**Kick-off: driverless pallet stacker**

We are starting a driverless stacker for a warehouse operator that owns its machines and pays for its own repairs. Drivers are hard to find for the night shift, and the work is the same every night: take pallets from the floor, carry them, and put them into racks. We plan 300 machines a year at a works cost of about €18,000.

**Load.** 1,400 kg with its centre 600 mm from the fork heel, raised to 3,000 mm. Pallets are packed unevenly, so the load may sit 50 mm off centre.

**Pallets.** 1,200 mm long and 800 or 1,000 mm wide, entered from the narrow end. The tighter one has 100 mm of entry height, 600 mm between its outer blocks and a 145 mm middle block. Its entries are open to the floor.

**Building.** Doors are 2,400 mm high and rack aisles 2,900 mm wide, with 200 mm of that kept as clearance. The goods lift takes a machine up to 2,500 mm long and 1,050 mm wide. Keep the empty machine under 1,000 kg. Floors are indoor and level, dry except when washed, with steps up to 5 mm in a metre.

**Duty.** At least 1.3 m/s empty, and a full lift with the rated load within 30 s. It works an eight-hour shift and charges itself in the breaks on the site's floor plates, 24 V and 100 A.

**People.** Staff walk the same aisles. The machine must stop for them whichever way it travels. Anyone beside or in front of it must be able to stop it by hand, and to read and enter jobs at the machine. ISO 3691-1 and 3691-4 apply.

**Upkeep.** One fitter changes the battery within 20 minutes without jacking the machine. Wear parts are changed on site with ordinary tools.

Processes and suppliers are open.

# The design

**What pallets, doors and aisles fix**

The pallet sets the fork end. Forks 180 mm wide and 570 over the outside leave 15 mm to each outer block and 32 to the middle one. Lowered to 90, they leave 10 under the deck boards. Blades of 1,150 mm suit the 1,200 mm pallet. Within 2,500 mm of length that leaves little for mast and body, so the battery stands upright across the truck, 216 mm thick, between drive and mast.

The hard load case is 1,400 kg at full height, 50 mm aside.

**Legs under the load, not ballast**

A counterbalanced truck needs no legs. But with its front wheels 100 mm behind the heel and its own centre of mass 700 behind those, balance alone takes 1,400 × 700 / 700 = 1,400 kg. The limit is 1,000. So two support legs run under the forks into the pallet's open entries.

Forks and legs share the 90 mm above the floor. The blade's plate is 6 mm, so its underside lies at 84. The leg's top is at 80 and its sole at 18. Each leg is a welded S355 box, 120 × 62 mm.

The load puts 1,400 × 1,280 / 1,376 = 1,302 kg on the leg rollers, and the truck adds about 260. With the offset, one leg carries 9.3 kN. At the mast that bends it with 9.3 × 0.88 = 8.2 kN m, or 140 MPa. Two rollers in a rocker share each leg's load over floor joints: 475 kg each, against a rating of 800.

**Two stages, one cylinder**

A single-stage mast for 3,000 mm would not pass a 2,400 door. Two stages do: the inner mast rises 1,455 mm, and a chain over its head lifts the forks twice as far.

Two side cylinders would leave a view through the middle, but nobody drives this truck. One central cylinder saves a barrel, a hose branch and the job of keeping two rods level, which serves the cost aim. It pushes 2 × 14.8 kN of chain pull plus 1.2 kN of inner mast, 30.8 kN in all. On a 50 mm bore that is 157 bar, under the relief valve's 200. The 35 mm rod, taken as pin-ended over its free 1,510 mm, buckles at 67 kN.

The LH1244 leaf chain breaks at 97.9 kN: a factor of 6.6, where 5 is asked.

**Rails and rollers**

The load hangs 710 mm behind the chain line and turns the carriage with 13.7 × 0.71 = 9.7 kN m. The offset puts 6 kN m of that on one side. The outer rail, a 101 × 45 × 15 channel, sees 102 MPa. The carriage's rollers stand 340 mm apart and press with 17.6 kN each, against 40 rated.

That roller presses the S355 track with about 820 MPa, more than twice the steel's yield. The tracks will roll in, so they need a harder steel or wear strips of their own, and then a wear test. The top rollers run on strips of wear steel.

**One wheel drives and steers**

Two driven wheels could steer by their speed difference. They would turn the truck about their own axle, so the leg rollers would have to swivel. An 80 × 70 roller needs a 106 mm circle for that, and the leg has 90 between its bars. So one wheel turns 90 degrees each way, the leg rollers stay fixed, and two sprung castors steady the body.

- **Travel.** 2,250 kg at 2% rolling resistance needs 441 N, or 56 N m at the 254 mm wheel. The 1.5 kW motor gives 120 through 22:1. At 2,480 rpm it runs 1.5 m/s.
- **Steering.** About 570 kg stands on the tyre. Scrubbing it on the spot takes 5.6 kN × 0.8 × 25 mm = 112 N m. The 400 W gearmotor and a 4:1 gear pair give 180.
- **Brake.** 16 N m × 22 is 352 N m, or 2.8 kN at the floor, and slows the laden truck at 1.2 m/s². Empty, that needs a friction of 0.60 under the wheel.

**Frame and covers at 300 a year**

The chassis is laser-cut plate, bent and welded. One 5 mm skirt wraps nose and sides, and the plates weld into it. The outer mast rails are welded in too. An 8 mm web ties each to the rear wall, so that rail, web, wall and skirt close a box.

The large covers are vacuum-formed ABS. An injection tool for the front cover, at perhaps €120,000 over 900 covers, would add €133 to each. Forming asks for draft, open shapes and a trimmed edge. The two shoulders and the scanner guard are small and carry inserts, so they are printed in ASA.

**Power, leads and stopping**

A 24 V, 210 Ah battery feeds the motors and controls. Driving and lifting together draw 240 A, through a 300 A fuse. Leads to the steered unit cross over the steering axis, so they need the same length at every angle. The lift hose bends at 125 mm. A drag chain over a pulley on the inner mast carries the fork leads, and two sprung pins take up its slack.

A lidar on the mast navigates. A low scanner and a rubber edge guard the nose, and sprung contacts reach 70 mm ahead of the fork tips. With the forks leading, the truck is held to 0.3 m/s. It then brakes in 0.3² / (2 × 1.2) = 37 mm. With 3 mm used to switch, that leaves 30 mm, or 0.1 s, for the controls to react. Three stop buttons sit on the console and both shoulders, under a 21.5 inch touch display, and one more on the outside of each mast rail.

**Building and repair**

The frame is welded and coated first. Rockers and castors go in from below, then the steering bearing, wheel gearbox and steering motor. The cylinder follows, and the inner mast is lowered in with the carriage already inside it. The top rollers drop in after it and hold the mast. Pump, electrical panel, traction motor, screen and covers follow, then the battery.

The battery slides out sideways on two acetal glides, after its plug and four screws. Drive wheel and castors come out from below, with the truck jacked up: a hatch would cut the skirt that stiffens the body. A 2 mm shim comes out above each castor for each 2 mm that the drive tyre wears.

**Check against the brief**

- **1,400 kg at 600 mm:** to be tested. Legs, cylinder and chain hold in the sums above, and the rails in bending; their tracks must become harder, and forks, welds and track wear still need proof.
- **3,000 mm lift:** met. The height encoder must end the lift short of the cylinder's end, so a stroke of 1,455 mm would miss by that margin. The stroke is 1,465: its end lies at 90 + 2 × 1,465 = 3,020, and the encoder stops the forks at 3,000. The mast's middle tie sits high enough to keep 25 for fingers above the rising lower tie.
- **Load 50 mm aside:** to be tested. I estimate that the forks move 35 to 45 mm sideways at full height; we must ask the buyer what side clearance his racks leave.
- **Pallet entry:** met, with 10 mm above and 15 beside.
- **Doors:** met, 2,180 mm with the forks down.
- **Lift car:** met, about 2,240 × 910 mm.
- **Aisle:** met. Turning radius 1,714, plus 732 to the corner of the wider pallet, which the heel's radius holds 30 mm off, plus 200, is 2,646 mm.
- **Mass:** met by estimate, 850 kg; to be weighed.
- **Travel speed:** met, 1.5 m/s.
- **Full lift:** met. 7 L/min moves the rod 59 mm/s, so it takes about 25 s, plus a slow last 15 mm.
- **Eight-hour shift:** to be tested. 5.0 kWh allows 630 W on average before any charging. Sprung contacts under the body take the floor plates' 24 V and 100 A.
- **Floor steps of 5 mm:** to be tested. The castors spring 5 down and 6 up, and I estimate 350 kg left on the drive wheel in such a dip.
- **Washed floors:** not shown. The brake relies on a friction of 0.60 empty and 0.50 laden; stopping distances in the wet have to be measured, and speed and scanner fields set by them.
- **Stopping for people:** missed with the forks leading. The contacts cover only the fork tips, and a 1,200 mm pallet, held 30 mm off by the heel's radius, ends 10 mm ahead of them, so it strikes first. A safety scanner beside each mast rail must look under the carried pallet and stop the truck in time; carrying height and fields have to be worked out. With the nose leading, missed too: the model's low scanner is an obstacle scanner without a safety rating, and ISO 3691-4 asks for performance level d. A safety scanner must replace it, with a field longer than the 1.5² / (2 × 1.2) = 0.94 m in which the laden truck brakes; then this is to be tested.
- **Both standards:** to be tested, once both ends are guarded and the base widened.
- **Stop buttons:** met at the nose and beside the body; missed beside the fork tips, where nobody reaches one from where he stands. A button out there would meet the pallets, and from the shoulders' it is 1.8 m. The one on the outside of each mast rail cuts that to 1.4 m, a step and an arm's length; the risk assessment must show whether that is near enough.
- **Job entry:** met, on the touch display, whose middle is 1,210 mm above the floor, and a keyboard at 920.
- **Battery in 20 minutes:** to be tested; no jacking needed.
- **Wear parts on site:** missed in part. Drive wheel, castors and load rollers change with ordinary tools: flush screws hold the rockers' plates on their axles, where a press fit would call for a press. The lower mast rollers need the inner mast lifted out, and the rails are welded in; for these we must ask the buyer whether a workshop visit will do.
- **€18,000:** not costed; a priced parts list has to show it before release. The single cylinder, formed covers and welded plate serve it.

The weakest point is stability. With the rated load at full height I estimate that the truck leans onto a castor's stop on a 1 degree slope, and tips at 2.4 to 2.9. It may stack on level floors only, and the safety controller holds it to 0.3 m/s with the forks above 500 mm. Swivel castors beside the mast, wider apart than the legs and low enough to leave the fork-side scanners their view, must broaden its base; their size and height have to be worked out, and the margin proved in the tilt tests of ISO 22915.

The model below has neither the fork-side scanners, the nose's safety scanner, the harder tracks nor the wider base yet. It can't be released before all four are in and proved, and the risk assessment has shown that the mast's stop buttons are near enough to the fork tips.

design.py (build123d, millimetres) builds the pieces and their assembly, and ends with product, the parts list, where each made piece names the folder of its shop programs. Its other words: bodies: what moves as one, the first standing still; joins: how the copies of a body hold; joints: a tree, each at 0 in the pose drawn; holds_by: the pair that keeps a setting, or hand, or load; flexible: thin and springy; stops: copies that meet at the end of a range; couples: gears, screws, belts and cables; rolls: how it runs on the floor; springs: their two ends; cables: drawn only; order: each copy with the way it comes from, and how far; show: about six seconds of the product at work; along: threaded on before the wire is fixed; carries: the load of its use; yearly: how many are made in a year; spec: the ratings, loads, sizes and flows of such a product; drives: what moves each axis; tools: tool points with their payload; unit: two parts of one bought reducer or screw. Part 1 of 6:

FILE: design.py
"""Driverless pallet stacker: 1,400 kg at 600, two-stage mast, forks to 3,000. x runs from the screen end to the fork tips."""
import functools
import math

from build123d import *


# ---------------------------------------------------------------- Helpers
BASE = (Align.CENTER, Align.CENTER, Align.MIN)
CROWN = (Align.CENTER, Align.CENTER, Align.MAX)
CLEAR = {3: 3.4, 4: 4.5, 5: 5.5, 6: 6.6, 8: 9, 10: 11, 12: 13.5, 16: 16.5}  # clearance holes
PITCH = {3: 0.5, 4: 0.7, 5: 0.8, 6: 1, 8: 1.25, 10: 1.5, 12: 1.75, 16: 2}
UP, DOWN, AHEAD, BACK, NEAR, FAR = (0, 0, 1), (0, 0, -1), (-1, 0, 0), (1, 0, 0), (0, -1, 0), (0, 1, 0)
SIDES = (-1, 1)
SUNK = {5: (11.2, 3), 10: (22.4, 6), 16: (33.6, 10)}  # ISO 10642: head and key
CLINCH = {5: (6.4, 8.7, 2), 6: (8.7, 11, 4)}  # self-clinching nuts: hole, body and height
RIVET_NUT = (6, 9, 1)  # M4: hole, head and its height


def both_sides(points):
    """Half an outline (u, v) and its mirror image across the u axis, counter-clockwise."""
    return [(u, -v) for u, v in points] + [(u, v) for u, v in reversed(points) if v]


def left_and_right(points):
    """Half an outline (u, v) and its mirror image across the v axis, counter-clockwise."""
    return points + [(-u, v) for u, v in reversed(points) if u]


def beside(points, gap):
    """The polyline that runs at a gap to the left of this one."""
    ways = [(Vector(b) - Vector(a)).normalized() for a, b in zip(points, points[1:])]
    lefts = [Vector(-w.Y, w.X) for w in [ways[0], *ways, ways[-1]]]
    return [tuple(Vector(p) + (a + b) * (gap / (1 + a.dot(b))))[:2] for p, a, b in zip(points, lefts, lefts[1:])]


def rounded_line(points, radii):
    """The edges of a polyline whose corners are rounded, each by its own radius."""
    points, edges = [Vector(p) for p in points], []
    last = points[0]
    for a, p, b, r in zip(points, points[1:], points[2:], radii):
        u, v = (a - p).normalized(), (b - p).normalized()
        half = math.radians(u.get_angle(v)) / 2
        start, end = p + u * (r / math.tan(half)), p + v * (r / math.tan(half))
        edges += [Edge.make_line(last, start), Edge.make_three_point_arc(start, p + (u + v).normalized() * (r / math.sin(half) - r), end)]
        last = end
    return edges + [Edge.make_line(last, points[-1])]


def bent(points, t, radii):
    """The section of a bent sheet: one face follows the points, the metal lies to their left (right, if t is negative); radii are inside radii."""
    if t < 0:
        return bent(points[::-1], -t, radii)
    radii = radii if isinstance(radii, list) else [radii] * (len(points) - 2)
    lefts = [(Vector(p) - Vector(a)).cross(Vector(b) - Vector(p)).Z > 0 for a, p, b in zip(points, points[1:], points[2:])]
    other = beside(points, t)
    edges = rounded_line(points, [r + t * left for r, left in zip(radii, lefts)]) + rounded_line(other, [r + t * (not left) for r, left in zip(radii, lefts)])
    face = Face(Wire(edges + [Edge.make_line(points[0], other[0]), Edge.make_line(points[-1], other[-1])]))
    return face if face.normal_at().Z > 0 else -face


def span(u0, u1, v0, v1):
    """The corners of a rectangle."""
    return [(u0, v0), (u1, v0), (u1, v1), (u0, v1)]


def grid(us, vs):
    return [(u, v) for u in us for v in vs]


def ring_of(d, count, start=0):
    return [(d / 2 * math.cos(a), d / 2 * math.sin(a)) for a in (math.radians(start + 360 * k / count) for k in range(count))]


def around(at, offsets):
    return [(at[0] + u, at[1] + v) for u, v in offsets]


def tan(degrees):
    return math.tan(math.radians(degrees))


def pair(v):
    return -v, v


def drilled(*groups):
    """A sketch of round holes, from (diameter, centres) pairs."""
    with BuildSketch() as holes:
        for d, centres in groups:
            with Locations(*centres):
                Circle(d / 2)
    return holes.sketch


def place(at, way=(0, 0, 1), x=None):
    """Stands a piece at a point, with its z along a direction."""
    return Location(Plane(at, x_dir=x, z_dir=way))


def lengthwise(y, t, z=0):
    """Places a plate drawn in (x, z), so that its thickness t runs from |y| outward."""
    return Pos(0, y + t if y > 0 else y, z) * Rot(90, 0, 0)


def crosswise(x, z=0):
    """Places a plate drawn in (y, z), so that its thickness runs from x toward the forks."""
    return Pos(x, 0, z) * Location(Plane.YZ)


def turned(points):
    """A solid of revolution about z, from its (radius, z) outline."""
    with BuildPart() as body:
        with BuildSketch(Plane.XZ):
            Polygon(*points, align=None)
        revolve(axis=Axis.Z)
    return body.part


def blind_thread(d, deep):
    """A blind tapped hole with its deeper core hole and the drill's point, from z = 0 down."""
    core, end = (d - PITCH[d]) / 2, -deep - 3 * PITCH[d]
    return turned([(0, 0), (d / 2, 0), (d / 2, -deep), (core, -deep), (core, end), (0, end - 0.6 * core)])


def gear_outline(teeth):
    """Involute teeth of 20 degrees, with the first tooth on +x."""
    pitch = MODULE * teeth / 2
    base, root, tip = pitch * math.cos(math.radians(20)), pitch - 1.25 * MODULE, pitch + MODULE
    involute = lambda r: math.sqrt(max(r * r / base ** 2 - 1, 0)) - math.acos(min(base / r, 1))
    half = lambda r: (math.pi * MODULE / 2 - BACKLASH) / (2 * pitch) + involute(pitch) - involute(r)
    low = max(base, root + 0.3 * MODULE)
    flank = [(r, half(r)) for r in (low, (low + tip) / 2, tip)]
    foot = (root, half(low) + 0.2 * MODULE / root)
    edges = []
    for k in range(teeth):
        at = lambda r, a: Vector(r, 0).rotate(Axis.Z, math.degrees(a) + 360 * k / teeth)
        rising, falling = [at(r, -a) for r, a in flank], [at(r, a) for r, a in flank[::-1]]
        edges += [Edge.make_line(at(root, -foot[1]), rising[0]), Edge.make_three_point_arc(*rising), Edge.make_line(rising[-1], falling[0]),
                  Edge.make_three_point_arc(*falling), Edge.make_line(falling[-1], at(*foot)), Edge.make_line(at(*foot), at(root, 2 * math.pi / teeth - foot[1]))]
    return Face(Wire(edges))

# ---- Body
HALF = 400  # half of the body's width
SKIRT_T, SKIRT_BEND, SKIRT_BOTTOM = 5, 10, 50
INNER = HALF - SKIRT_T
NOSE_X, NOSE_R, NOSE_ARC = 5, 1250, 12  # the bowed front: its apex, radius and half angle
CREASE_Y, FACET = 313, 40  # where the corner facets begin, and their angle
TAIL_X, TAIL_Z = 705, 880
SHOULDER_Z, TOP_Z = 866, 925
SKIRT_EDGE = [(126, 312), (194, 344), (236, 850), (266, SHOULDER_Z)]  # x, z of the edge that the white covers meet
DOOR_X, SILL_Z, DOOR_TOP, DOOR_T = (399, 645), 210, 890, 2
VENT_AT, VENT_STEP, VENT_SIZE, VENT_ANGLE = (251, 388), (33, 8), (52, 8), 60
VENTS = [(VENT_AT[0] + k * VENT_STEP[0], VENT_AT[1] + k * VENT_STEP[1]) for k in range(4)]
SOUNDER_AT, SOUNDER_D = (298, 795), 56
LOCK_AT, LOCK_D, CAM_T = (528, 850), 28, 3
LID_X, LID_T, LID_EDGE = (407, 662), 2, [(398, 893), (350, 932)]  # y, z of its edge and its ridge
LID_SCREWS = grid((418, 628), pair(250))
LID_RAIL, LID_RAIL_HOLE = (30, 600, 6), 5

# ---- Chassis plates
WALL_T, BULKHEAD_X, REAR_WALL_X = 8, 396, 640
BAY_X = BULKHEAD_X + WALL_T
WALL_TOP = LID_EDGE[1][1] - LID_T - LID_RAIL[2]
WALL_CORNER = [(INNER, 886), (348, WALL_TOP)]
LEDGE_T, DOOR_BAR, HOOK = 6, (10, 15), (180, 45, 3)
MAST_WEB_TOP, MAST_WEB_SNIPE = 824, 8  # fingers reach the mast's cables over the web's top; its lower corners clear the floor's welds
FINGER_GAP = 25  # ISO 3691-1: between the rising lower tie and what it passes
DRIVE_PLATE_Z, DRIVE_PLATE_T, DRIVE_HOLE = 310, 15, 190
CASTOR_AT, CASTOR_H, CASTOR_TRAIL, CASTOR_WHEEL, CASTOR_HOLES = (255, 290), 190, 35, (125, 40), grid(pair(52), pair(38))
CASTOR_PLATE, CASTOR_SHIM_T, CASTOR_SHIMS = (130, 100, 10), 2, 2  # a shim comes out for each 2 that the drive tyre wears
SHELF_X, SHELF_Y, SHELF_Z, SHELF_T = 170, 215, CASTOR_H + CASTOR_SHIMS * CASTOR_SHIM_T, 12
BATTERY_SIZE, BATTERY_X, BATTERY_FEET = (216, 640, 560), 524, grid(pair(70), pair(338))
GLIDE, GLIDE_SCREWS, GLIDE_SUNK = (30, 710, 6), grid([0], pair(195)), 0.5
GLIDES, BATTERY_Z = grid([BATTERY_X + x for x, _ in BATTERY_FEET[::2]], [0]), SILL_Z + GLIDE[2]
PLUG_AT, PLUG_SIZE, PLUG_NOSE, PLUG_HOLES = (-170, 835), (108, 70, 33), 32, grid([70], pair(22))  # y, z on the bulkhead of where the halves meet, just behind the near door
CHARGER_AT, CHARGER_SCREWS, CHARGE_WAY, CHARGE_HOLE = (160, 128), grid(pair(33), [0]), (370, 160), 30  # y, z of the charging contacts' screws; x, y of their cables' way
POWER_WAY, MAST_WAY, HOSE_WAY = (85, 835), (328, 840), (-100, 110)  # y, z of holes for cables and the hose
LEDGE_WAY, STRAP_AT = (676, 330), (0, 70)  # the mast's cables pass the ledge beside the rail's weld
POWER_HOLE, WALL_HOLE, LEDGE_HOLE, CARRIAGE_HOLE, PLATE_HOLE, POST_HOLE, SKIRT_HOLE = 60, 36, 32, 24, 20, 25, 20  # each takes a grommet; an M12 plug passes a bore of 16

# ---- Legs
LEG_Y, LEG_W, LEG_Z, LEG_TIP = 195, 120, (18, 80), 1700  # as deep as the floor and the lowered forks allow, since the legs hold the stacker upright
LEG_BAR_T, LEG_TOP_T, LEG_NOSE = 15, 12, 20
LEG_LAND, LEG_TOE_Z = 6, 14  # the top stands back from the bars' edges for its welds, and the bars reach down beside the rollers
LEG_GAP, LEG_ROOT, SOLE_X, SOLE_T = LEG_W - 2 * LEG_BAR_T, 600, (560, 1470), 20  # top and sole close the leg to a box as far as the rollers
LOAD_ROLLER, LOAD_PIN, ROCKER_X, TANDEM = (80, 70), 20, 1581, 53
LOAD_ROLLER_X, LEG_WINDOW = [ROCKER_X + x for x in pair(TANDEM)], (72, 78)
ROCKER_HALF, ROCKER_Z, ROCKER_T, ROCKER_PLAY, ROCKER_BUSH = 73, (-20, 22), 8, 0.5, 22  # each pair of rollers rocks about the pin between them
ROCKER_GAP, AXLE_END, AXLE_SEAT, AXLE_PLAY = LEG_GAP - 2 * (ROCKER_T + ROCKER_PLAY), 16, 4, 0.02  # the axle's ends sit so deep in the plates, and carry the load; the screws only hold the plates on
ROCK = math.degrees(math.asin((LEG_Z[1] - LEG_TOP_T - LOAD_ROLLER[0] / 2) / math.hypot(ROCKER_HALF, ROCKER_Z[1])) - math.atan2(ROCKER_Z[1], ROCKER_HALF))  # until it meets the leg's top
PIN_PLAY, PIN_GROOVE, PIN_HEAD, PIN_FLOAT = 0.06, (7, 1), (4, 3.5), 0.7
PIN_SCREWS = grid([ROCKER_X], pair((LEG_W - LEG_BAR_T) / 2))
FOOT_X, FOOT_Z, FOOT_T = (660, 800), 49, 25

# ---- Mast
LIFT, STROKE = 745, 1465  # how far the inner mast stands raised, and its whole stroke; the encoder ends the lift 10 before it, with the forks at 3,000
RAIL_W, RAIL_H, RAIL_WALL = 101, 45, 15
OUTER_X, OUTER_Y, OUTER_Z = 700, 300, (30, 1981)
INNER_X, INNER_Y, INNER_LOW, INNER_L = 714, 250, 85, 1888
INNER_Z = INNER_LOW + LIFT
STRIP_W, STRIP_FROM, STRIP_X = 30, 85, OUTER_X + RAIL_WALL + 1.5
STRIP_BEVEL = 6  # the grooves for the strip's two welds
TRACK_PLAY, SIDE_PLAY, SHIM_T = 0.6, 0.2, 1  # the shims behind the rollers set the side play
ROLLER_D, ROLLER_H, ROLLER_HUB = RAIL_W - 2 * RAIL_WALL - TRACK_PLAY, OUTER_Y - RAIL_WALL - INNER_Y - SHIM_T - SIDE_PLAY, 46
ROLLER_RING, ROLLER_SPIGOT = (4, 32), (25, 7)  # the tread's edges from the hub's back; the spigot takes the load, and the screw only holds it in
PAD_SLOT = (ROLLER_SPIGOT[0] + 0.1, ROLLER_SPIGOT[1] - SHIM_T + 0.5)  # the top rollers drop in after the inner mast
TOP_ROLLER, FOOT_ROLLER_Z = (STRIP_X + STRIP_W + ROLLER_D / 2, 1926), 42
RAIL_MITRE = 50  # the rail is sawn on the slant to make room for the top roller
TOP_TIE, TOP_TIE_WALL, CHEEK_T, CHEEK_X, CHEEK_LOW = (80, 60), 8, 20, 806, 1831
TIE_X, TIE_Z = OUTER_X - TOP_TIE[0], OUTER_Z[1] - TOP_TIE[1]
MID_TIE_Z, MID_TIE_HALF, MID_TIE_T = (1604, 1684), 290, 25  # the chain's fixed end twists it with 550 N m
LOW_TIE_H, LOW_TIE_T, LOW_TIE_TOP = 30, 12, MID_TIE_Z[0] - FINGER_GAP - INNER_LOW - STROKE
LOW_TIE_SCREWS = grid(pair(220), [LOW_TIE_TOP - LOW_TIE_H / 2])  # under the lowest place of the carriage's rollers
BEAM, BEAM_WALL = (100, 50), 8
COLLAR_T, COLLAR_R, COLLAR_BORE = 25, 39, 66  # the barrel floats 2 each way in its grommet, and follows the rod
COLLAR_DROP = 10  # the collar lies so far under the middle tie's top, where the leaf chain fits in whole pitches
LIMIT_EARLY, LIMIT_TAB = 25, (56, 26, 6)  # the lower tie passes the limit sensor so far before the stroke's end
LIMIT_AT = (232, INNER_LOW + STROKE + LOW_TIE_TOP - LIMIT_EARLY)  # y, z
CLIP_Y, CLIP_Z, HEAD_CABLE_AT = 276, (1150, 1510, 1760), (672, 280)
MAST_STOP_AT, MAST_STOP_SIZE, MAST_STOP_SCREWS = (745, 915), (60, 104, 45), grid([0], pair(45))  # x, z on a rail's outside; the housing's width, height and depth

# ---- Cylinder and chain
RAM_AT, BARREL_D, BORE_D, ROD_D, BARREL_TOP = (750, -40), 60, 50, 35, 1720
ROD_TOP, ROD_SPIGOT, RAM_SPIGOT, RAM_PORT_Z = 1765 + LIFT, (24, 25), (30, 20), 68
CHAIN_W, CHAIN_T, CHAIN_PIN = 31, 18, 8  # leaf chain LH1244, ISO 4347: width over the pins, height of the plates, and pin
ANCHOR_HEAD, ANCHOR_NECK, ANCHOR_EYE = (22, CHAIN_W + 1, 46), 28, 62  # the anchor's head, and how high it and its pin stand
SHEAVE_TURN, SHEAVE_UP, SHEAVE_PITCH_R = 25, 98, 60
SHEAVE_D, SHEAVE_W, SHEAVE_GROOVE, SHEAVE_CORNER, SHEAVE_PIN = 2 * SHEAVE_PITCH_R + CHAIN_PIN, 40, CHAIN_W + 2, 1.5, 25  # tread and pin
SHEAVE_BEARING, SHEAVE_WASHER = (47, 30), (35, 5.5)  # SL04 5005 and the washer at each side of it: outside and width
WASHER_BORE = SHEAVE_PIN + 0.2
SHEAVE_Z = ROD_TOP + SHEAVE_UP
SHEAVE_WAY = Vector(math.sin(math.radians(SHEAVE_TURN)), math.cos(math.radians(SHEAVE_TURN)))
SHEAVE_AXIS = Vector(SHEAVE_WAY.Y, -SHEAVE_WAY.X)
FIXED_RUN, LIVE_RUN = (tuple(Vector(RAM_AT) + SHEAVE_WAY * r)[:2] for r in pair(SHEAVE_PITCH_R))
YOKE_GAP, YOKE_T, YOKE_HALF, SOCKET_BLOCK, HEAD_BLOCK = SHEAVE_W + 2, 10, 40, (60, 30), (44, 24)
YOKE_NECK = (15, 64)  # half of its width, and its start above the pin; it stands clear behind the head beam's leg
YOKE_SCREWS = [tuple(Vector(RAM_AT) + SHEAVE_WAY * r)[:2] for r in pair(11)]
PULLEY_AT, PULLEY_D, PULLEY_TREAD, PULLEY_LUG_T = (785, 120, 1815), 84, 64, 15  # z above the inner mast's foot
PULLEY_PIN, PULLEY_PIN_L = 10, 50  # ISO 7379 shoulder screw 10 x 50, M8
PULLEY_W, LUG_SCREWS = PULLEY_PIN_L - 0.4, around((PULLEY_AT[0], PULLEY_AT[1] + (PULLEY_PIN_L + PULLEY_LUG_T) / 2), grid(pair(10), [0]))
DRAG_PLATE, DRAG_PLATE_Z, DRAG_SCREWS = (52, 66, 3), 1644, ([(0, 12), (0, 30)], grid(pair(10), [54]))
DRAG_SPACER = (8, MID_TIE_T)  # they set the chain's fixed end back, so that its run clears the top tie
KEEPER_UP = 56  # a second pin, 3 over the chain and 9 over the pulley's flanges, keeps the chain in its groove
DRAG_END_SCREWS, DRAG_END_T = grid([0], pair(28)), 8
TAKE_UP_PIN, TAKE_UP = (8, 100), (-5, 45)  # ISO 7379 shoulder screw 8 x 100, M6; the moving end slides on two: 3 for the change of its path, and the rest for the leaf chain's stretch and wear
TAKE_UP_SPRING = (1.1, 11.5, 26, 120)  # wire, outside, coils and free length: each presses with 17 N as fitted and 40 at the end
TAKE_UP_FITTED = TAKE_UP_PIN[1] + TAKE_UP[0] - DRAG_END_T

# ---- Carriage, with z from the top of the forks
FORK_LOW = 90
FORK_Z = FORK_LOW + 2 * LIFT
FORK_X, FORK_L, FORK_W, FORK_H, FORK_T, FORK_BEND = 885, 1150, 180, 60, 6, 8
FORK_NOSE, FORK_TIP_HALF, FORK_BAR_T, FORK_WINDOW = 110, 52, 20, 44  # the nose tapers from the full width; the windows let the load rollers rock
FORK_TAPER, CHEEK_SIZE = math.degrees(math.atan2(FORK_W / 2 - FORK_TIP_HALF, FORK_NOSE)), (100, 36, 24)  # the nose's cheeks: length, and height at each end
TOE_W, TOE_Z = 50, LEG_Z[1] + 2 - FORK_LOW  # on a slack chain the carriage stands on the legs with its toes
TIP_PROUD, TIP_TRAVEL = 70, 75  # the tip contacts switch after 3, the laden stacker stops from 0.3 m/s in 67 more, and they end 5 behind the steel nose
TIP_CASE, TIP_HEAD, TIP_STEM, TIP_STEM_Y = (150, 84, 32), 12, (20, 16, 130), 26  # the sensor's case, and each contact's head and plunger
TIP_FRONT = FORK_X + FORK_L + TIP_PROUD - TIP_HEAD - TIP_TRAVEL
FORK_GAP = FORK_W - 2 * (FORK_T + FORK_BAR_T)
HEEL_R, HEEL_Z, HEEL_END = 30, -70, FORK_X + 250  # the heel's radius and underside, and how far it runs on flush in the blade's slot
CARRIAGE_X, CARRIAGE_T, CARRIAGE_HALF, CARRIAGE_Z = 820, 20, 315, (-55, 195)
CARRIAGE_BACK = CARRIAGE_X + CARRIAGE_T
ARM_Y, ARM_T, ARM_ROLLERS = 180, 20, (30, 370)
OVERTRAVEL = 10  # at the cylinder's end the arms stand so far under the head beam, which is the carriage's upper stop
ARM_TOP = INNER_LOW + INNER_L - STROKE - FORK_LOW - OVERTRAVEL
END_T, LUG_Z, LUG_T, LUG_HALF = 12, 100, 40, 32  # the chain's lug is a solid block, stronger than the chain
LUG_CLEAR, ANCHOR_STUD = 8, 66  # the lug passes the cylinder's collar on every lift: room for the play, the coats and both weldments' tolerance
TIP_SCREWS = grid((TIP_FRONT - 130, TIP_FRONT - 30), [0])
ENCODER_AT, JUNCTION_AT, PALLET_SENSOR_AT, CARRIAGE_WAY = (-122, 150), (95, 110), (0, 50), (60, 20)  # y, z of the sensors on the plate
WIRE_AT = (790, ENCODER_AT[0])  # the height encoder's draw wire

# ---- Drive and steering
STEER_X, WHEEL_D, WHEEL_W, WHEEL_BOLTS = 205, 254, 100, ring_of(84, 5, 90)
SLEW_D, SLEW_OD, SLEW_B, SLEW_PITCH = 115, 240, 28, 178  # crossed roller bearing 115 x 240 x 28
SLEW_INNER, SLEW_OUTER = ring_of(139, 12, 15), ring_of(217, 12, 15)
SEAT_T, SEAT_RECESS, SEAT_FOOT = 20, (SLEW_OD + 0.16, 4), 2.5  # the steering plate stands on three washers, so that the welded frame can't twist it
SEAT_Z, SEAT_PLAN, SEAT_SCREWS = DRIVE_PLATE_Z + SEAT_FOOT, [(45, -165), (148, -60), (148, 222)], [(0, -146), *grid(pair(132), [80])]
SEAT_TOP = SEAT_Z + SEAT_T
SLEW_Z = SEAT_TOP - SEAT_RECESS[1]
MODULE, GEAR_TEETH, PINION_TEETH, BACKLASH = 3, 88, 22, 0.2
GEAR_Z, GEAR_HUB, GEAR_W, GEAR_RECESS, GEAR_SPIGOT, GEAR_BORE = SLEW_Z + SLEW_B, (166, 3), 30, (158, 13), (SLEW_D - 0.04, 5), 80
PINION_Y = MODULE * (GEAR_TEETH + PINION_TEETH) / 2
PINION_Z, PINION_W, PINION_HUB, PINION_BORE = GEAR_Z + 1, 34, (44, 14), 20
KEY, KEYWAY = (6, 6, 32), (6.03, 2.8)  # DIN 6885
MOTOR_Z, MOTOR_D, MOTOR_L, MOTOR_FLANGE, MOTOR_SCREWS = GEAR_Z + GEAR_HUB[1] + GEAR_W, 156, 230, (200, 12), ring_of(180, 4, 45)
BRAKE_D, BRAKE_L, BRAKE_SCREWS = 128, 57.4, ring_of(112, 3, 90)
LAY_Y, HELICAL_RATIO, BEVEL_RATIO = 85, 4, 5.5
BRIDGE_Y, BRIDGE_HALF, BRIDGE_H, BRIDGE_T, BRIDGE_FOOT = (112, 218), 85, 76, 8, 54
BRIDGE_TOP, BRIDGE_BORE = SEAT_TOP + BRIDGE_H + BRIDGE_T, 70.04
BRIDGE_SCREWS, GEARMOTOR_SCREWS = grid(pair(BRIDGE_HALF + 43), pair(35)), grid(pair(40), pair(40))
BRIDGE_DOWELS, DOWEL, DOWEL_PLAY = grid(pair(BRIDGE_HALF + 43), [0]), (6, 20), 0.02  # with the bearing's recess they hold the gears' centres to 0.2
STEER_STOP, SECTOR_R, SECTOR_T, SECTOR_SCREWS = 95, (102, 156), 10, ring_of(228, 12, 240)[:3]  # the sector on the ring gear meets the bridge's legs
SECTOR_HALF = 180 - STEER_STOP - math.degrees(math.atan2(BRIDGE_HALF + BRIDGE_T, BRIDGE_Y[0]))
ANGLE_BODY, ANGLE_FLANGE, ANGLE_PILOT, ANGLE_SCREWS = (58, 56), (64, 6), 32, grid(pair(26), pair(26))  # the steering angle's own encoder, which the ring gear turns
ANGLE_GEAR_Z, ANGLE_GEAR_W = GEAR_Z + GEAR_HUB[1] + 8, 14
ANGLE = Pos(STEER_X, 0, 0) * Rot(0, 0, -5 * 360 / GEAR_TEETH) * Pos(0, -PINION_Y, 0)  # five teeth ahead of the cross line, clear of the oil tank
ANGLE_T, ANGLE_LEG, ANGLE_FOOT, ANGLE_SLOT = 5, 46, 40, 4  # its bracket, whose slots set the mesh
ANGLE_Z, ANGLE_BOLTS = MOTOR_Z + SECTOR_T + 6 + ANGLE_T, grid(pair(18), [-ANGLE_LEG - ANGLE_T - 24])
PUMP_AT, PUMP_SCREWS, PUMP_MOTOR_SCREWS = (321, -250, 570), grid(pair(41), [30]), grid(pair(48), pair(48))
FAN_AT, FAN_SCREWS = (300, 360, 400), grid(pair(35.75), pair(35.75))  # 80 mm fan
SCANNER_WAY, HOSE_RISER, EDGE_RISER, EDGE_WAY = (60, -150), (300, -172), (372, 335), (380, 130)
HOSE_BEND, HOSE_Y, HOSE_KNEE, HOSE_LEVEL_X = 125, -176, (-135, 134), 570  # the lift hose: its centre line's radius, y under the pump, y, z where it turns to the bulkhead, and x from where it lies level

# ---- Electrical panel, with u toward -y and v upward
PANEL_U, PANEL_V, PANEL_T, TERMINAL_H = (-315, 165), (405, 862), 8, 66
PANEL_X = BULKHEAD_X - PANEL_T
PANEL_SCREWS = grid([-302], (418, 602, 850)) + grid([152], (602, 785)) + [(-10, 418)]
CASE_DEEP, SOCKET_H, SOCKET_THREAD, PLUG_L = 48, 58, 9, 31  # sockets M12 x 1, IEC 61076-2-101
MODULES = {  # u, v, width, height, studs
    "Traction controller": (75, 502, 150, 170, grid(range(-60, 61, 24), [45])),
    "Steering controller": (-85, 490, 110, 150, grid(range(40, -41, -20), [35])),
    "Converter": (-230, 490, 100, 150, [(25, 35), (-25, 35)]),
    "Main contactor": (42, 665, 56, 110, [(-13, 20), (13, -20)]),
    "Pump contactor": (112, 665, 56, 110, [(-13, -20), (13, 20)]),
    "Main fuse": (-25, 668, 40, 130, [(0, 32), (0, -32)]),
    "Branch fuses": (-92, 668, 56, 130, grid((13, -13), (32, 0, -32))),  # charging, control rail and steering, from the top down
    "Computer": (50, 797, 170, 120, []),
    "Safety controller": (-205, 785, 150, 130, []),
}
SOCKETS = {  # each signal lead has a socket of its own
    "Traction controller": dict(zip(("bus", "safety", "encoder"), grid((-40, 0, 40), [-40]))),
    "Steering controller": dict(zip(("encoder", "safety", "bus", "bus on"), grid((-36, -12, 12, 36), [-30]))),
    "Converter": dict(zip(("safety", "board", "key", "computer"), grid((-33, -11, 11, 33), [-30]))),
    "Main contactor": {"coil": (-13, -20)},
    "Pump contactor": {"coil": (13, -20)},
    "Computer": dict(zip(("safety", "lidar", "supply", "camera", "board", "carriage", "bus", "display", "charger", "console"), grid(range(-64, 65, 32), pair(20)))),
    "Safety controller": dict(zip(("supply", "edge", "scanner", "far stop", "steering", "brake", "valve", "near stop", "main", "traction", "speed", "console", "pump", "computer", "limit", "carriage"),
                                  grid((-54, -18, 18, 54), (-33, -11, 11, 33))), angle=(0, 0), mast=(36, 0)),
}
PHASE_CLIP_AT, PHASE_POST = (152, 724), (10, 100)  # a clip on a hexagon post holds the motor's cables off the steered unit
BOARD_AT, BOARD_SIZE, BOARD_POST = (-200, 645), (110, 70, 1.6), 10
BOARD_HOLES = grid(pair(BOARD_SIZE[0] / 2 - 5), pair(BOARD_SIZE[1] / 2 - 5))
BOARD_PLUGS = {"J1": (-32, -26), "J2": (0, -26), "J3": (32, -26), "J4": (-32, 26), "J5": (0, 26), "J6": (32, 26)}

# ---- Front cover: rows of z, apex x, how far the corner facet stands from the origin, half width
COVER_WALL, COVER_ROUND, COVER_BLEND = 3.5, 24, 5
COVER_DRAFT = 3  # of the sides and the top
FACET_AT, FACET_LEAN = (402, 157), 0.113
COVER_FOOT = [(300, 5, 166, HALF), (324, 5, 166, HALF), (342, 24, 148, HALF), (388, 27, 145, HALF)]
COVER_FACE = [(z, x, FACET_AT[1] - (z - FACET_AT[0]) * FACET_LEAN, HALF) for z, x in ((402, 16), (560, 36), (720, 60), (872, 92))]
COVER_CROWN = [(908, 102, 86, 375), (928, 124, 62, 358)]
COVER_EDGE = [(125, 314), (192, 346), (235, 860)]  # x, z of the trimmed edge at each side
COVER_X, FLANK_DEEP = COVER_EDGE[-1][0], 24
RECESS_Z, RECESS_HALF, RECESS_DEEP, RECESS_LEAN, RECESS_EDGE, RECESS_R = (550, 865), (154, 256), 8, 9, 16, 40
NOTCH_Z, NOTCH_HALF, NOTCH_R, NOTCH_FLARE = 810, (244, 274), 28, [(165, 274), (205, 322)]
LAMP_Y, LAMP_Z, LAMP_SIZE, LAMP_SCREWS = 362, 696, (50, 204, 15), grid(pair(9), pair(88))
STAY_Z, STAY_H, STAY_T, STAY_PAD, STAY_Y = 610, 160, 3, (178, 208), (374, 336)
STAY_SCREWS = grid([350], pair(55))

# ---- Console deck and shoulders
SEAM = 0.5  # between a plastic cover and what it meets
DECK_WALL, DECK_Z, DECK_DRAFT, DECK_ROUND = 3, (796, 920), 3, 8
DECK_APEX, DECK_HALF, DECK_FLARE = (87, 112), (271, 318), (169, 209)
DECK_SCREWS = grid([250], pair(285)) + grid([365], pair(205))
BEARER_X, BEARER_HALF, BEARER_T, BEARER_LOW, BEARER_SCREWS = 230, 302, 5, 868, grid((-230, 0, 230), [884])
POD_AT, POD_LEAN, POD_SIZE, POD_T = (133, 868), 32, (276, 92), 2  # the switch plate's middle (x, z), its lean from upright, its size
STOP_AT, START_AT, SELECTORS, KEY_AT = (-85, 19), (-33, 23), grid((-31, 48), [-23]), (91, -23)
BUTTONS, POD_SCREWS = grid((9, 48, 90), [21]) + grid((-86, 9), [-25]), grid(pair(124), [0])
BIG_SWITCHES = [STOP_AT, START_AT, *SELECTORS, KEY_AT]
SWITCH_HOLES = [(22.5, BIG_SWITCHES), (16.5, BUTTONS), (4.5, POD_SCREWS)]  # IEC 60947-5-1 holes of 22 and 16
KEYBOARD_AT, KEYBOARD_SIZE, MOUSE_AT = (268, 68), (130, 384, 16), (258, -178)
SHOULDER_Y, SHOULDER_WALL, SHOULDER_STOP, SHOULDER_SCREWS = 322, 4, (288, 895), grid([368], (858, 884))
STOP_LUG_W, STOP_LUG_T, STOP_LUG_LOW = 50, 3, 840

# ---- Screen frame
FRAME_X, FRAME_DEEP, FRAME_WALL, FRAME_DRAFT, FRAME_ROUND = 340, 66, 3, 3, 8
FRAME_HALF, FRAME_LEG, FRAME_OPEN_Z = 363, 43, 1001
FRAME_CORNER, FRAME_CROWN = [(FRAME_HALF, 1455), (327, 1494)], 1516
DISPLAY_SIZE, DISPLAY_Z, DISPLAY_CUT, DISPLAY_GLASS = (552, 335, 6), 1210, (510, 293), (476, 268)
DISPLAY_SCREWS = grid(pair(266), (DISPLAY_Z - 110, DISPLAY_Z + 110))
POST, POST_Y, POST_Z, POST_BOLTS = (50, 25, 2.5), 341, (705, 1440), (740, 830)
SCREEN_PLATE_T, BACK_T, BACK_SCREWS = 3, 1.5, (960, 1180, 1410)
AMBER_X, AMBER_Z, AMBER_SIZE, AMBER_SCREWS = 370, 1281, (50, 94, 31), grid([0], pair(41))

# ---- Sensor head
HEAD_PLAN = [(680, 188), (617, 188), (447, 72)]  # x, y from the back to the nose
HEAD_Z, HEAD_EAVE, HEAD_TOP, HEAD_RIDGE, HEAD_WALL = 1955, 2062, 2134, 96, 3
HEAD_NOSE_R, HEAD_ROUND, HEAD_FLOOR_T, HEAD_NOTCH_X = 110, 10, 2, TIE_X - 1
HEAD_DRAFT, HEAD_CORNER = 3, 13  # the draft, and the radius of the back corners
HEAD_SCREWS, HEAD_FLOOR_SCREWS = grid(pair(64), [2020]), grid(pair(70), [1968])
HEAD_WAY, HEAD_WAY_W = (661, 1998), 16  # x, z of the cables' notch, which is open downward so that the shell lifts off
HEAD_SIDE_SCREW, HEAD_LUG = (640, 1996), (20, 22, 3)  # x, z
LIDAR_X, LIDAR_Z, LIDAR_D, LIDAR_SCREWS = 552, 2064, 72, ring_of(70, 3, 180)
LIDAR_BRACKET_T, LIDAR_BRACKET_HALF, LIDAR_BOLTS = 3, 76, grid([644], pair(35))
CAMERA_SLOT_X, CAMERA_SLOT, HEAD_DRAIN = 550, (40, 90), (500, 12)
CAMERA_AT, CAMERA_SIZE, CAMERA_TILT = (585, 1978), (30, 140, 26), 50  # x, z; it looks ahead over the screen, from 28 to 72 degrees off plumb
CAMERA_BRACKET, CAMERA_SCREWS = (24, 25, 3), grid([CAMERA_AT[0]], pair(85))  # width, foot and thickness

# ---- Bumper and low scanner
BUMPER_LINE, BUMPER_RADII = [(365, 455), (25, 455), (-78, 328), (-160, 0)], (110, 880)  # the rubber's outer face
BUMPER_Z, EDGE_T, RIM_T, BUMPER_PLATE_Z, BUMPER_T = (55, 85), 20, 8, 64, 5
TAB_X, TAB_TOP, TAB_SCREWS = (218, 379), 112, grid((241, 364), [99])
BUMPER_GAP, TAB_SLOT = 1.6, 15  # washers fill the gap to the skirt at the tabs; the gap at the nose is twice as wide
EDGE_CLIP, EDGE_CLIP_AT = (32, 20, 1.5), (0, 222, 386, 546, 654, 764)  # along the rim from its middle
GUARD_X, GUARD_HALF, GUARD_Z, GUARD_SLOT = -35, (52, 73), (88, 212), (138, 180)
GUARD_SCREWS, SCANNER_AT, SCANNER_W, SCANNER_SCREWS = grid(pair(56), (104, 196)), (-4, 103), 50, grid([-17], pair(18))


# ---------------------------------------------------------------- Front cover
def inset_rows(rows, wall):
    """The rows of a shell's inner face: each of the three profiles is moved in by the wall, square to itself."""
    profiles = [beside([(row[i] * way, row[0]) for row in rows], -wall) for i, way in ((1, 1), (2, -1), (3, -1))]
    inner = []
    for k, row in enumerate(rows):
        z = max((p[k][1] for p in profiles), key=lambda v: abs(v - row[0]))
        near = [(p[k], p[k + 1] if k == 0 or z > p[k][1] and k + 1 < len(rows) else p[k - 1]) for p in profiles]
        apex, facet, half = (a[0] + (b[0] - a[0]) * (z - a[1]) / (b[1] - a[1]) for a, b in near)
        inner.append((z, apex, -facet, -half))
    return inner


def blended_spans():
    """The cover's rows in runs from the foot upward: a short blend of three rows takes the place of each crease."""
    rows, spans = COVER_FOOT + COVER_FACE + COVER_CROWN, [[COVER_FOOT[0]]]
    toward = lambda row, other, share: tuple(a + (b - a) * share for a, b in zip(row, other))
    for below, row, above in zip(rows, rows[1:], rows[2:]):
        if row in COVER_FACE[1:-1]:
            spans[-1].append(row)
            continue
        start, end = (toward(row, other, COVER_BLEND / abs(other[0] - row[0])) for other in (below, above))
        spans[-1].append(start)
        spans += [[start, toward(row, toward(start, end, 0.5), 0.5), end], [end]]
    spans[-1].append(rows[-1])
    return spans


def cover_side(x, half=HALF):
    """y of the cover's drafted side."""
    return half - (COVER_X - x) * tan(COVER_DRAFT)


def cover_plan(z, apex, facet, half, wall, back):
    """One level of the cover: the bowed front, two corner facets and two drafted sides."""
    c, s = math.cos(math.radians(FACET)), math.sin(math.radians(FACET))
    corner = (s * cover_side(0, half) - facet) / (c - s * tan(COVER_DRAFT))
    with BuildSketch(Plane.XY.offset(z)) as plan:
        Polygon(*both_sides([(-50, (facet - 50 * c) / s), (corner, cover_side(corner, half)), (back, cover_side(back, half))]), align=None)
        with Locations((apex + NOSE_R - wall, 0)):
            Circle(NOSE_R - wall, mode=Mode.INTERSECT)
        fillet(plan.vertices().filter_by(lambda v: v.X < back - 1), COVER_ROUND - wall)
    return plan.sketch.face()


@functools.cache
def cover_form(wall, back, below=0):
    """The cover as a solid, less the wall, with its groove, bevelled crown and recessed panel."""
    spans = blended_spans()
    rows = sorted({row for run in spans for row in run})
    plans = {row: cover_plan(z - below * (row == rows[0]), *sizes, wall, back) for row, (z, *sizes) in zip(rows, inset_rows(rows, wall))}
    slope = Plane((COVER_FACE[1][1] + wall / math.cos(math.radians(RECESS_EDGE)), 0, RECESS_Z[0]), x_dir=FAR, z_dir=(1, 0, -tan(RECESS_LEAN)))
    panels = []
    for deep in (-8, 22):
        shrink = deep / tan(RECESS_EDGE)
        with BuildSketch(slope.offset(deep)) as panel:
            Polygon(*left_and_right([(RECESS_HALF[0] - shrink, shrink), (RECESS_HALF[1] - shrink, RECESS_Z[1] - RECESS_Z[0])]), align=None)
            fillet(panel.vertices().sort_by(Axis.Y)[:2], RECESS_R)
        panels.append(panel.sketch)
    with BuildPart() as form:
        for run in spans:
            band = loft([plans[row] for row in run])
            if COVER_FACE[1] in run:
                add(loft(panels, ruled=True, mode=Mode.PRIVATE) - Pos(RECESS_DEEP, 0, 0) * band, mode=Mode.SUBTRACT)
        split(bisect_by=Plane((COVER_X, 0, TOP_Z - wall), z_dir=(-tan(COVER_DRAFT), 0, 1)), keep=Keep.BOTTOM)
        fillet(form.faces().sort_by(Axis.Z)[-1].edges().filter_by(lambda e: e.center().X < back - 1), 2 * COVER_BLEND - wall)
    return form.part


def corner_lamp_place(side):
    c, s = math.cos(math.radians(FACET)), math.sin(math.radians(FACET))
    facet = FACET_AT[1] - (LAMP_Z - FACET_AT[0]) * FACET_LEAN
    return place(((LAMP_Y * s - facet) / c, side * LAMP_Y, LAMP_Z), (-c, side * s, FACET_LEAN), (s, side * c, 0))


def notch_line():
    """Corners (y, z) of the console's notch, seen from the front."""
    return left_and_right([(NOTCH_HALF[0], NOTCH_Z), (NOTCH_HALF[1], TOP_Z - 25), (NOTCH_HALF[1], TOP_Z + 30)])


def flare_line():
    """Corners (x, y) of the notch where it widens in the cover's top."""
    (x0, y0), (x1, y1) = NOTCH_FLARE
    return [(x0 - (x1 - x0) / 4, y0 - (y1 - y0) / 4), (x1, y1), (COVER_X + 20, y1)]


def cover_flank(side):
    """A side is trimmed while the cover lies on the other one: this plane is level then, and touches the back rim at its y = COVER_X."""
    along = Vector(BACK).rotate(Axis.Z, -side * COVER_DRAFT)
    return Plane(Vector(COVER_X, side * HALF) - along * COVER_X, x_dir=(0, 0, side), z_dir=Vector(0, 0, side).cross(along))


def cover_trim(side):
    """The trimmed edge on a flank, drawn on past both ends."""
    low, knee, high = (Vector(side * z, x) for x, z in COVER_EDGE)
    return [tuple(p)[:2] for p in (low + (low - knee).normalized() * 60, knee, high + (high - knee).normalized() * 25)]


def make_front_cover():
    with BuildPart() as cover:
        add(cover_form(0, COVER_X + 10))
        add(cover_form(COVER_WALL, COVER_X + 20, 5), mode=Mode.SUBTRACT)
        with BuildSketch(Plane.XZ):
            Polygon(*span(0, COVER_X, COVER_EDGE[0][1], TOP_Z + 10), align=None)
        extrude(amount=HALF + 10, both=True, mode=Mode.INTERSECT)
        for side in SIDES:
            edge = cover_trim(side)
            with BuildSketch(cover_flank(side)):
                Polygon(*edge, (edge[0][0], edge[-1][1]), align=None)
            extrude(amount=-FLANK_DEEP, mode=Mode.SUBTRACT)
        with BuildSketch(Plane.YZ) as notch:
            Polygon(*notch_line(), align=None)
            fillet(notch.vertices().filter_by(lambda v: v.Y < TOP_Z), NOTCH_R)
        extrude(amount=COVER_X + 10, mode=Mode.SUBTRACT)
        with BuildSketch(Plane.XY.offset(TOP_Z - 12)) as flare:
            Polygon(*both_sides(flare_line()), align=None)
            fillet(flare.vertices().group_by(Axis.X)[1], NOTCH_R)
        extrude(amount=20, mode=Mode.SUBTRACT)
        for side in SIDES:
            with Locations(corner_lamp_place(side)):
                Hole(4, 6)
                with Locations(*LAMP_SCREWS):
                    Hole(CLEAR[3] / 2, 6)
    return cover.part


def make_cover_stay():
    """Bonded inside the cover's side and screwed from the battery bay."""
    pad = [(x, cover_side(x, HALF - COVER_WALL)) for x in STAY_PAD]
    with BuildPart() as stay:
        with BuildSketch():
            add(bent([(BULKHEAD_X, STAY_Y[1]), (BULKHEAD_X, STAY_Y[0]), *pad[::-1]], STAY_T, STAY_T))
        extrude(amount=STAY_H / 2, both=True)
        with BuildSketch(Plane.YZ.offset(BULKHEAD_X)):
            add(drilled((CLINCH[6][0], STAY_SCREWS)))
        extrude(amount=-STAY_T, mode=Mode.SUBTRACT)
    return stay.part


# ---------------------------------------------------------------- Console deck and shoulders
POD = Plane((POD_AT[0], 0, POD_AT[1]), x_dir=NEAR, z_dir=(-1, 0, tan(POD_LEAN)))


@functools.cache
def deck_form(wall, past=0):
    """The deck as a solid, less the wall: a bowed, sloping front with a scoop for the switch plate, and a flat top."""
    lean = (DECK_APEX[1] - DECK_APEX[0]) / (DECK_Z[1] - DECK_Z[0])
    side = [(0, DECK_HALF[0]), (DECK_FLARE[0], DECK_HALF[0]), (DECK_FLARE[1], DECK_HALF[1]), (BULKHEAD_X - SEAM + past, DECK_HALF[1])]
    plans, scoops = [], []
    for z in (DECK_Z[0] - past, DECK_Z[1] - wall):
        with BuildSketch(Plane.XY.offset(z)) as plan:
            Polygon(*both_sides(beside(side, (DECK_Z[1] - z) * tan(DECK_DRAFT) - wall)), align=None)
            with Locations((DECK_APEX[0] + (z - DECK_Z[0]) * lean + wall * (math.hypot(1, lean) - 1) + NOSE_R, 0)):
                Circle(NOSE_R - wall, mode=Mode.INTERSECT)
            fillet(plan.vertices().filter_by(lambda v: abs(v.X - DECK_FLARE[0]) < 10), 16 + wall)
            fillet(plan.vertices().filter_by(lambda v: 25 < abs(v.X - DECK_FLARE[0]) < 100), 16 - wall)
        plans.append(plan.sketch)
    for rise in (-wall, 50):  # the scoop's sides slope at 30 degrees
        grow = rise / tan(30) + 2 * wall
        with BuildSketch(POD.offset(rise)) as scoop:
            with Locations((0, 50)):
                RectangleRounded(POD_SIZE[0] + 12 + 2 * grow, POD_SIZE[1] + 106 + 2 * grow, 24 + grow)
        scoops.append(scoop.sketch)
    with BuildPart() as form:
        loft(plans, ruled=True)
        fillet(form.edges().group_by(Axis.Z)[-1].filter_by(lambda e: e.center().X < BULKHEAD_X - 2), DECK_ROUND - wall)
        loft(scoops, ruled=True, mode=Mode.SUBTRACT)
    return form.part


def make_console_deck():
    with BuildPart() as deck:
        add(deck_form(0))
        add(deck_form(DECK_WALL, 5), mode=Mode.SUBTRACT)
        with BuildSketch(POD):
            add(drilled(*SWITCH_HOLES))
        extrude(amount=-DECK_WALL - 1, mode=Mode.SUBTRACT)
        with BuildSketch(Plane.XY.offset(DECK_Z[1])):
            add(drilled((CLEAR[5], DECK_SCREWS)))
        extrude(amount=-DECK_WALL, mode=Mode.SUBTRACT)
    return deck.part


def make_switch_plate():
    with BuildPart() as plate:
        with BuildSketch():
            RectangleRounded(*POD_SIZE, 22)
            add(drilled(*SWITCH_HOLES), mode=Mode.SUBTRACT)
        extrude(amount=POD_T)
    return plate.part


def make_deck_bearer():
    top = DECK_Z[1] - DECK_WALL
    with BuildPart() as bearer:
        with BuildSketch(Plane.XZ):
            add(bent([(BULKHEAD_X, BEARER_LOW), (BULKHEAD_X, top), (BEARER_X, top)], BEARER_T, BEARER_T))
        extrude(amount=BEARER_HALF, both=True)
        with BuildSketch(Plane.XY.offset(top)):
            add(drilled((5, DECK_SCREWS)))
        extrude(amount=-BEARER_T, mode=Mode.SUBTRACT)
        with BuildSketch(Plane.YZ.offset(BULKHEAD_X)):
            add(drilled((CLEAR[6], BEARER_SCREWS)))
        extrude(amount=-BEARER_T, mode=Mode.SUBTRACT)
    return bearer.part


SHOULDER_LINE = [(HALF, SKIRT_EDGE[-2][1]), (HALF, COVER_FACE[-1][0]), (COVER_CROWN[0][3], COVER_CROWN[0][0]), (FRAME_HALF, TOP_Z), (SHOULDER_Y, TOP_Z), (SHOULDER_Y, TOP_Z - 25)]


def shoulder_stop_place(side):
    (y0, z0), (y1, z1) = SHOULDER_LINE[1:3]
    x, z = SHOULDER_STOP
    return place((x, side * (y0 + (y1 - y0) * (z - z0) / (z1 - z0)), z), (0, side * (z1 - z0), y0 - y1), BACK)

def make_far_shoulder():
    """Carries the cover's bevel on to the bulkhead, under the screen frame's leg."""
    block_y = POST_Y + POST[1] / 2 + 1
    with BuildPart() as shoulder:
        with BuildSketch(Plane.YZ.offset(COVER_X + 2)):
            Polygon(*SHOULDER_LINE, *beside(SHOULDER_LINE, SHOULDER_WALL)[::-1], align=None)
        extrude(amount=BULKHEAD_X - COVER_X - 2)
        with BuildSketch(Plane.XZ):
            Polygon(*beside([*SKIRT_EDGE[-2:], (BULKHEAD_X + 5, SHOULDER_Z)], 1), (BULKHEAD_X + 5, 800), (COVER_X - 10, 800), align=None)
        extrude(amount=-HALF - 5, mode=Mode.SUBTRACT)
        with BuildSketch(Plane.YZ.offset(BULKHEAD_X)):  # the block for two inserts
            Polygon((block_y, 846), (INNER - 1, 846), (INNER - 1, 878), (block_y + 6, TOP_Z - 2), (block_y, TOP_Z - 2), align=None)
        extrude(amount=-18)
        with Locations((BULKHEAD_X, POST_Y, TOP_Z)):
            Box(2 * POST[0] + 2, POST[1] + 1, 30, mode=Mode.SUBTRACT)
        with Locations(*[place((BULKHEAD_X, y, z), BACK) for y, z in SHOULDER_SCREWS]):
            Hole(3, 12)
        with Locations(shoulder_stop_place(1)):
            Hole(8.25, SHOULDER_WALL + 1)
    return shoulder.part


def make_near_shoulder():
    with BuildPart() as shoulder:
        add(make_far_shoulder().mirror(Plane.XZ))
    return shoulder.part


def make_stop_lug():
    """Welded inside the skirt, it takes the blow on a shoulder's stop button."""
    (y0, z0), (y1, z1) = beside(SHOULDER_LINE, SHOULDER_WALL)[1:3]
    with BuildPart() as lug:
        with BuildSketch(Plane.YZ):
            add(bent([(INNER, STOP_LUG_LOW), (INNER, z0 + (z1 - z0) * (y0 - INNER) / (y0 - y1)), (y1, z1)], STOP_LUG_T, STOP_LUG_T))
        extrude(amount=STOP_LUG_W / 2, both=True)
        with Locations(Pos(-SHOULDER_STOP[0], 0, 0) * shoulder_stop_place(1)):
            Hole(8.25, 10)
    return lug.part


# ---------------------------------------------------------------- Screen frame
def frame_outline(inset, foot):
    """The screen frame seen from the front, made smaller all round by inset."""
    (y0, z0), (y1, z1) = FRAME_CORNER
    radius = (y1 ** 2 + (FRAME_CROWN - z1) ** 2) / (2 * (FRAME_CROWN - z1))
    inner = FRAME_HALF - FRAME_LEG + inset
    side = beside([(y0, foot), (y0, z0), (2 * y1 - y0, 2 * z1 - z0)], inset)
    with BuildSketch() as outline:
        Polygon(*left_and_right([(inner, FRAME_OPEN_Z + inset), (inner, foot), *side]), align=None)
        with Locations((0, FRAME_CROWN - radius)):
            Circle(radius - inset, mode=Mode.INTERSECT)
        fillet(outline.vertices().filter_by(lambda v: v.Y > DISPLAY_Z), 30 - inset)
        fillet(outline.vertices().filter_by(lambda v: foot + 1 < v.Y < DISPLAY_Z), 3 + inset)
    return outline.sketch


@functools.cache
def frame_form(wall, past=0):
    """The screen frame as a solid, less the wall: drafted sides, rounded to the front."""
    with BuildPart() as form:
        loft([Plane.YZ.offset(FRAME_X + x) * frame_outline(wall + (FRAME_DEEP - x) * tan(FRAME_DRAFT), TOP_Z + SEAM - past) for x in (FRAME_DEEP + past, wall)], ruled=True)
        fillet(form.edges().group_by(Axis.X)[0].filter_by(lambda e: e.center().Z > TOP_Z + 2), FRAME_ROUND - wall)
    return form.part


def amber_lamp_place(side):
    y = FRAME_HALF - (FRAME_X + FRAME_DEEP - AMBER_X) * tan(FRAME_DRAFT) + 0.2  # on a film of sealant
    return place((AMBER_X, side * y, AMBER_Z), (-tan(FRAME_DRAFT), side, 0), (1, side * tan(FRAME_DRAFT), 0))


def make_screen_shell():
    with BuildPart() as shell:
        add(frame_form(0))
        add(frame_form(FRAME_WALL, 5), mode=Mode.SUBTRACT)
        with BuildSketch(Plane.YZ.offset(FRAME_X)):
            with Locations((0, DISPLAY_Z)):
                RectangleRounded(*DISPLAY_CUT, 12)
            add(drilled((CLEAR[4], DISPLAY_SCREWS)))
        extrude(amount=FRAME_WALL, mode=Mode.SUBTRACT)
        for side in SIDES:
            with Locations(amber_lamp_place(side)):
                Hole(4, 5)
                with Locations(*AMBER_SCREWS):
                    Hole(CLEAR[3] / 2, 5)
    return shell.part


def make_screen_plate():
    with BuildPart() as plate:
        with BuildSketch() as face:
            Polygon(*span(*pair(POST_Y + 3), FRAME_OPEN_Z + 14, POST_Z[1] - 10), align=None)
            fillet(face.vertices(), 6)
            with Locations((0, DISPLAY_Z)):
                RectangleRounded(*DISPLAY_CUT, 12, mode=Mode.SUBTRACT)
            add(drilled((CLEAR[4], DISPLAY_SCREWS)), mode=Mode.SUBTRACT)
        extrude(amount=SCREEN_PLATE_T)
    return plate.part


def make_screen_post():
    """Steel tube inside a leg of the frame; its back face lies on x = 0."""
    w, h, wall = POST
    with BuildPart() as post:
        with BuildSketch(Plane.XY.offset(POST_Z[0])):
            with Locations((-w / 2, 0)):
                RectangleRounded(w, h, wall + 1)
                RectangleRounded(w - 2 * wall, h - 2 * wall, 1, mode=Mode.SUBTRACT)
        extrude(amount=POST_Z[1] - POST_Z[0])
        with BuildSketch(Plane.YZ):
            add(drilled((CLEAR[8], grid([0], POST_BOLTS)), (RIVET_NUT[0], grid([0], BACK_SCREWS))))
        extrude(amount=-wall, mode=Mode.SUBTRACT)
        with BuildSketch(Plane.YZ.offset(-w)):  # the bolts and their key pass the front wall
            add(drilled((15, grid([0], POST_BOLTS))))
        extrude(amount=wall, mode=Mode.SUBTRACT)
        with Locations(place((AMBER_X - BULKHEAD_X, 0, AMBER_Z), FAR)):
            Hole(POST_HOLE / 2, h)
    return post.part


def make_screen_back():
    with BuildPart() as back:
        with BuildSketch():
            add(frame_outline(FRAME_WALL + 2, TOP_Z + 1))
            add(drilled((CLEAR[4], grid(pair(POST_Y), BACK_SCREWS))), mode=Mode.SUBTRACT)
            with Locations((0, POST_Z[1])), GridLocations(20, 0, 15, 1):  # vents for the display
                SlotOverall(50, 6, rotation=90, mode=Mode.SUBTRACT)
        extrude(amount=BACK_T)
    return back.part


# ---------------------------------------------------------------- Sensor head
def head_plan(inset, corner=HEAD_CORNER):
    """A wedge with a round nose."""
    line = beside([(HEAD_PLAN[0][0], 0), *HEAD_PLAN, (HEAD_PLAN[-1][0], 0)], inset)[1:-1]
    with BuildSketch() as plan:
        Polygon(*both_sides(line[::-1]), align=None)
        fillet(plan.vertices().group_by(Axis.X)[0], HEAD_NOSE_R - inset)
        fillet(plan.vertices().filter_by(lambda v: abs(v.X - HEAD_PLAN[1][0]) < 5), 40 - inset)
        fillet(plan.vertices().group_by(Axis.X)[-1], corner)
    return plan.sketch


@functools.cache
def head_form(wall, past=0):
    """The head as a solid, less the wall: its plan, with draft, under a flat-topped roof that slopes to both sides."""
    half = HEAD_PLAN[0][1]
    roof = beside([(2 * half - HEAD_RIDGE, 2 * HEAD_EAVE - HEAD_TOP), (HEAD_RIDGE, HEAD_TOP), (0, HEAD_TOP)], wall)
    with BuildPart() as form:
        loft([Plane.XY.offset(z) * head_plan(wall + (z - HEAD_Z) * tan(HEAD_DRAFT), HEAD_CORNER - wall) for z in (HEAD_Z - wall - past, HEAD_TOP + 10)], ruled=True)
        with BuildSketch(Plane.YZ) as front:
            Polygon(*left_and_right([(roof[0][0], HEAD_Z - 10 - past), *roof[:2]]), align=None)
            fillet(front.vertices().group_by(Axis.Y)[-1], 50 - wall)
        extrude(amount=HEAD_PLAN[0][0] + 10, mode=Mode.INTERSECT)
        roof_edges = [e for face in form.faces() if face.normal_at().Z > 0.3 for e in face.edges()]
        fillet([e for e in roof_edges if roof_edges.count(e) == 1], HEAD_ROUND - wall)
    return form.part


def head_back(z, inset=0):
    """x of the head's back wall."""
    return HEAD_PLAN[0][0] - inset - (z - HEAD_Z) * tan(HEAD_DRAFT)


def head_screw_places(inset):
    return [place((head_back(z), y, z), (1, 0, tan(HEAD_DRAFT)), FAR) * Pos(0, 0, -inset) for y, z in HEAD_SCREWS]


def head_side(z, inset=0):
    """y of the head's side wall."""
    return HEAD_PLAN[0][1] - inset - (z - HEAD_Z) * tan(HEAD_DRAFT)
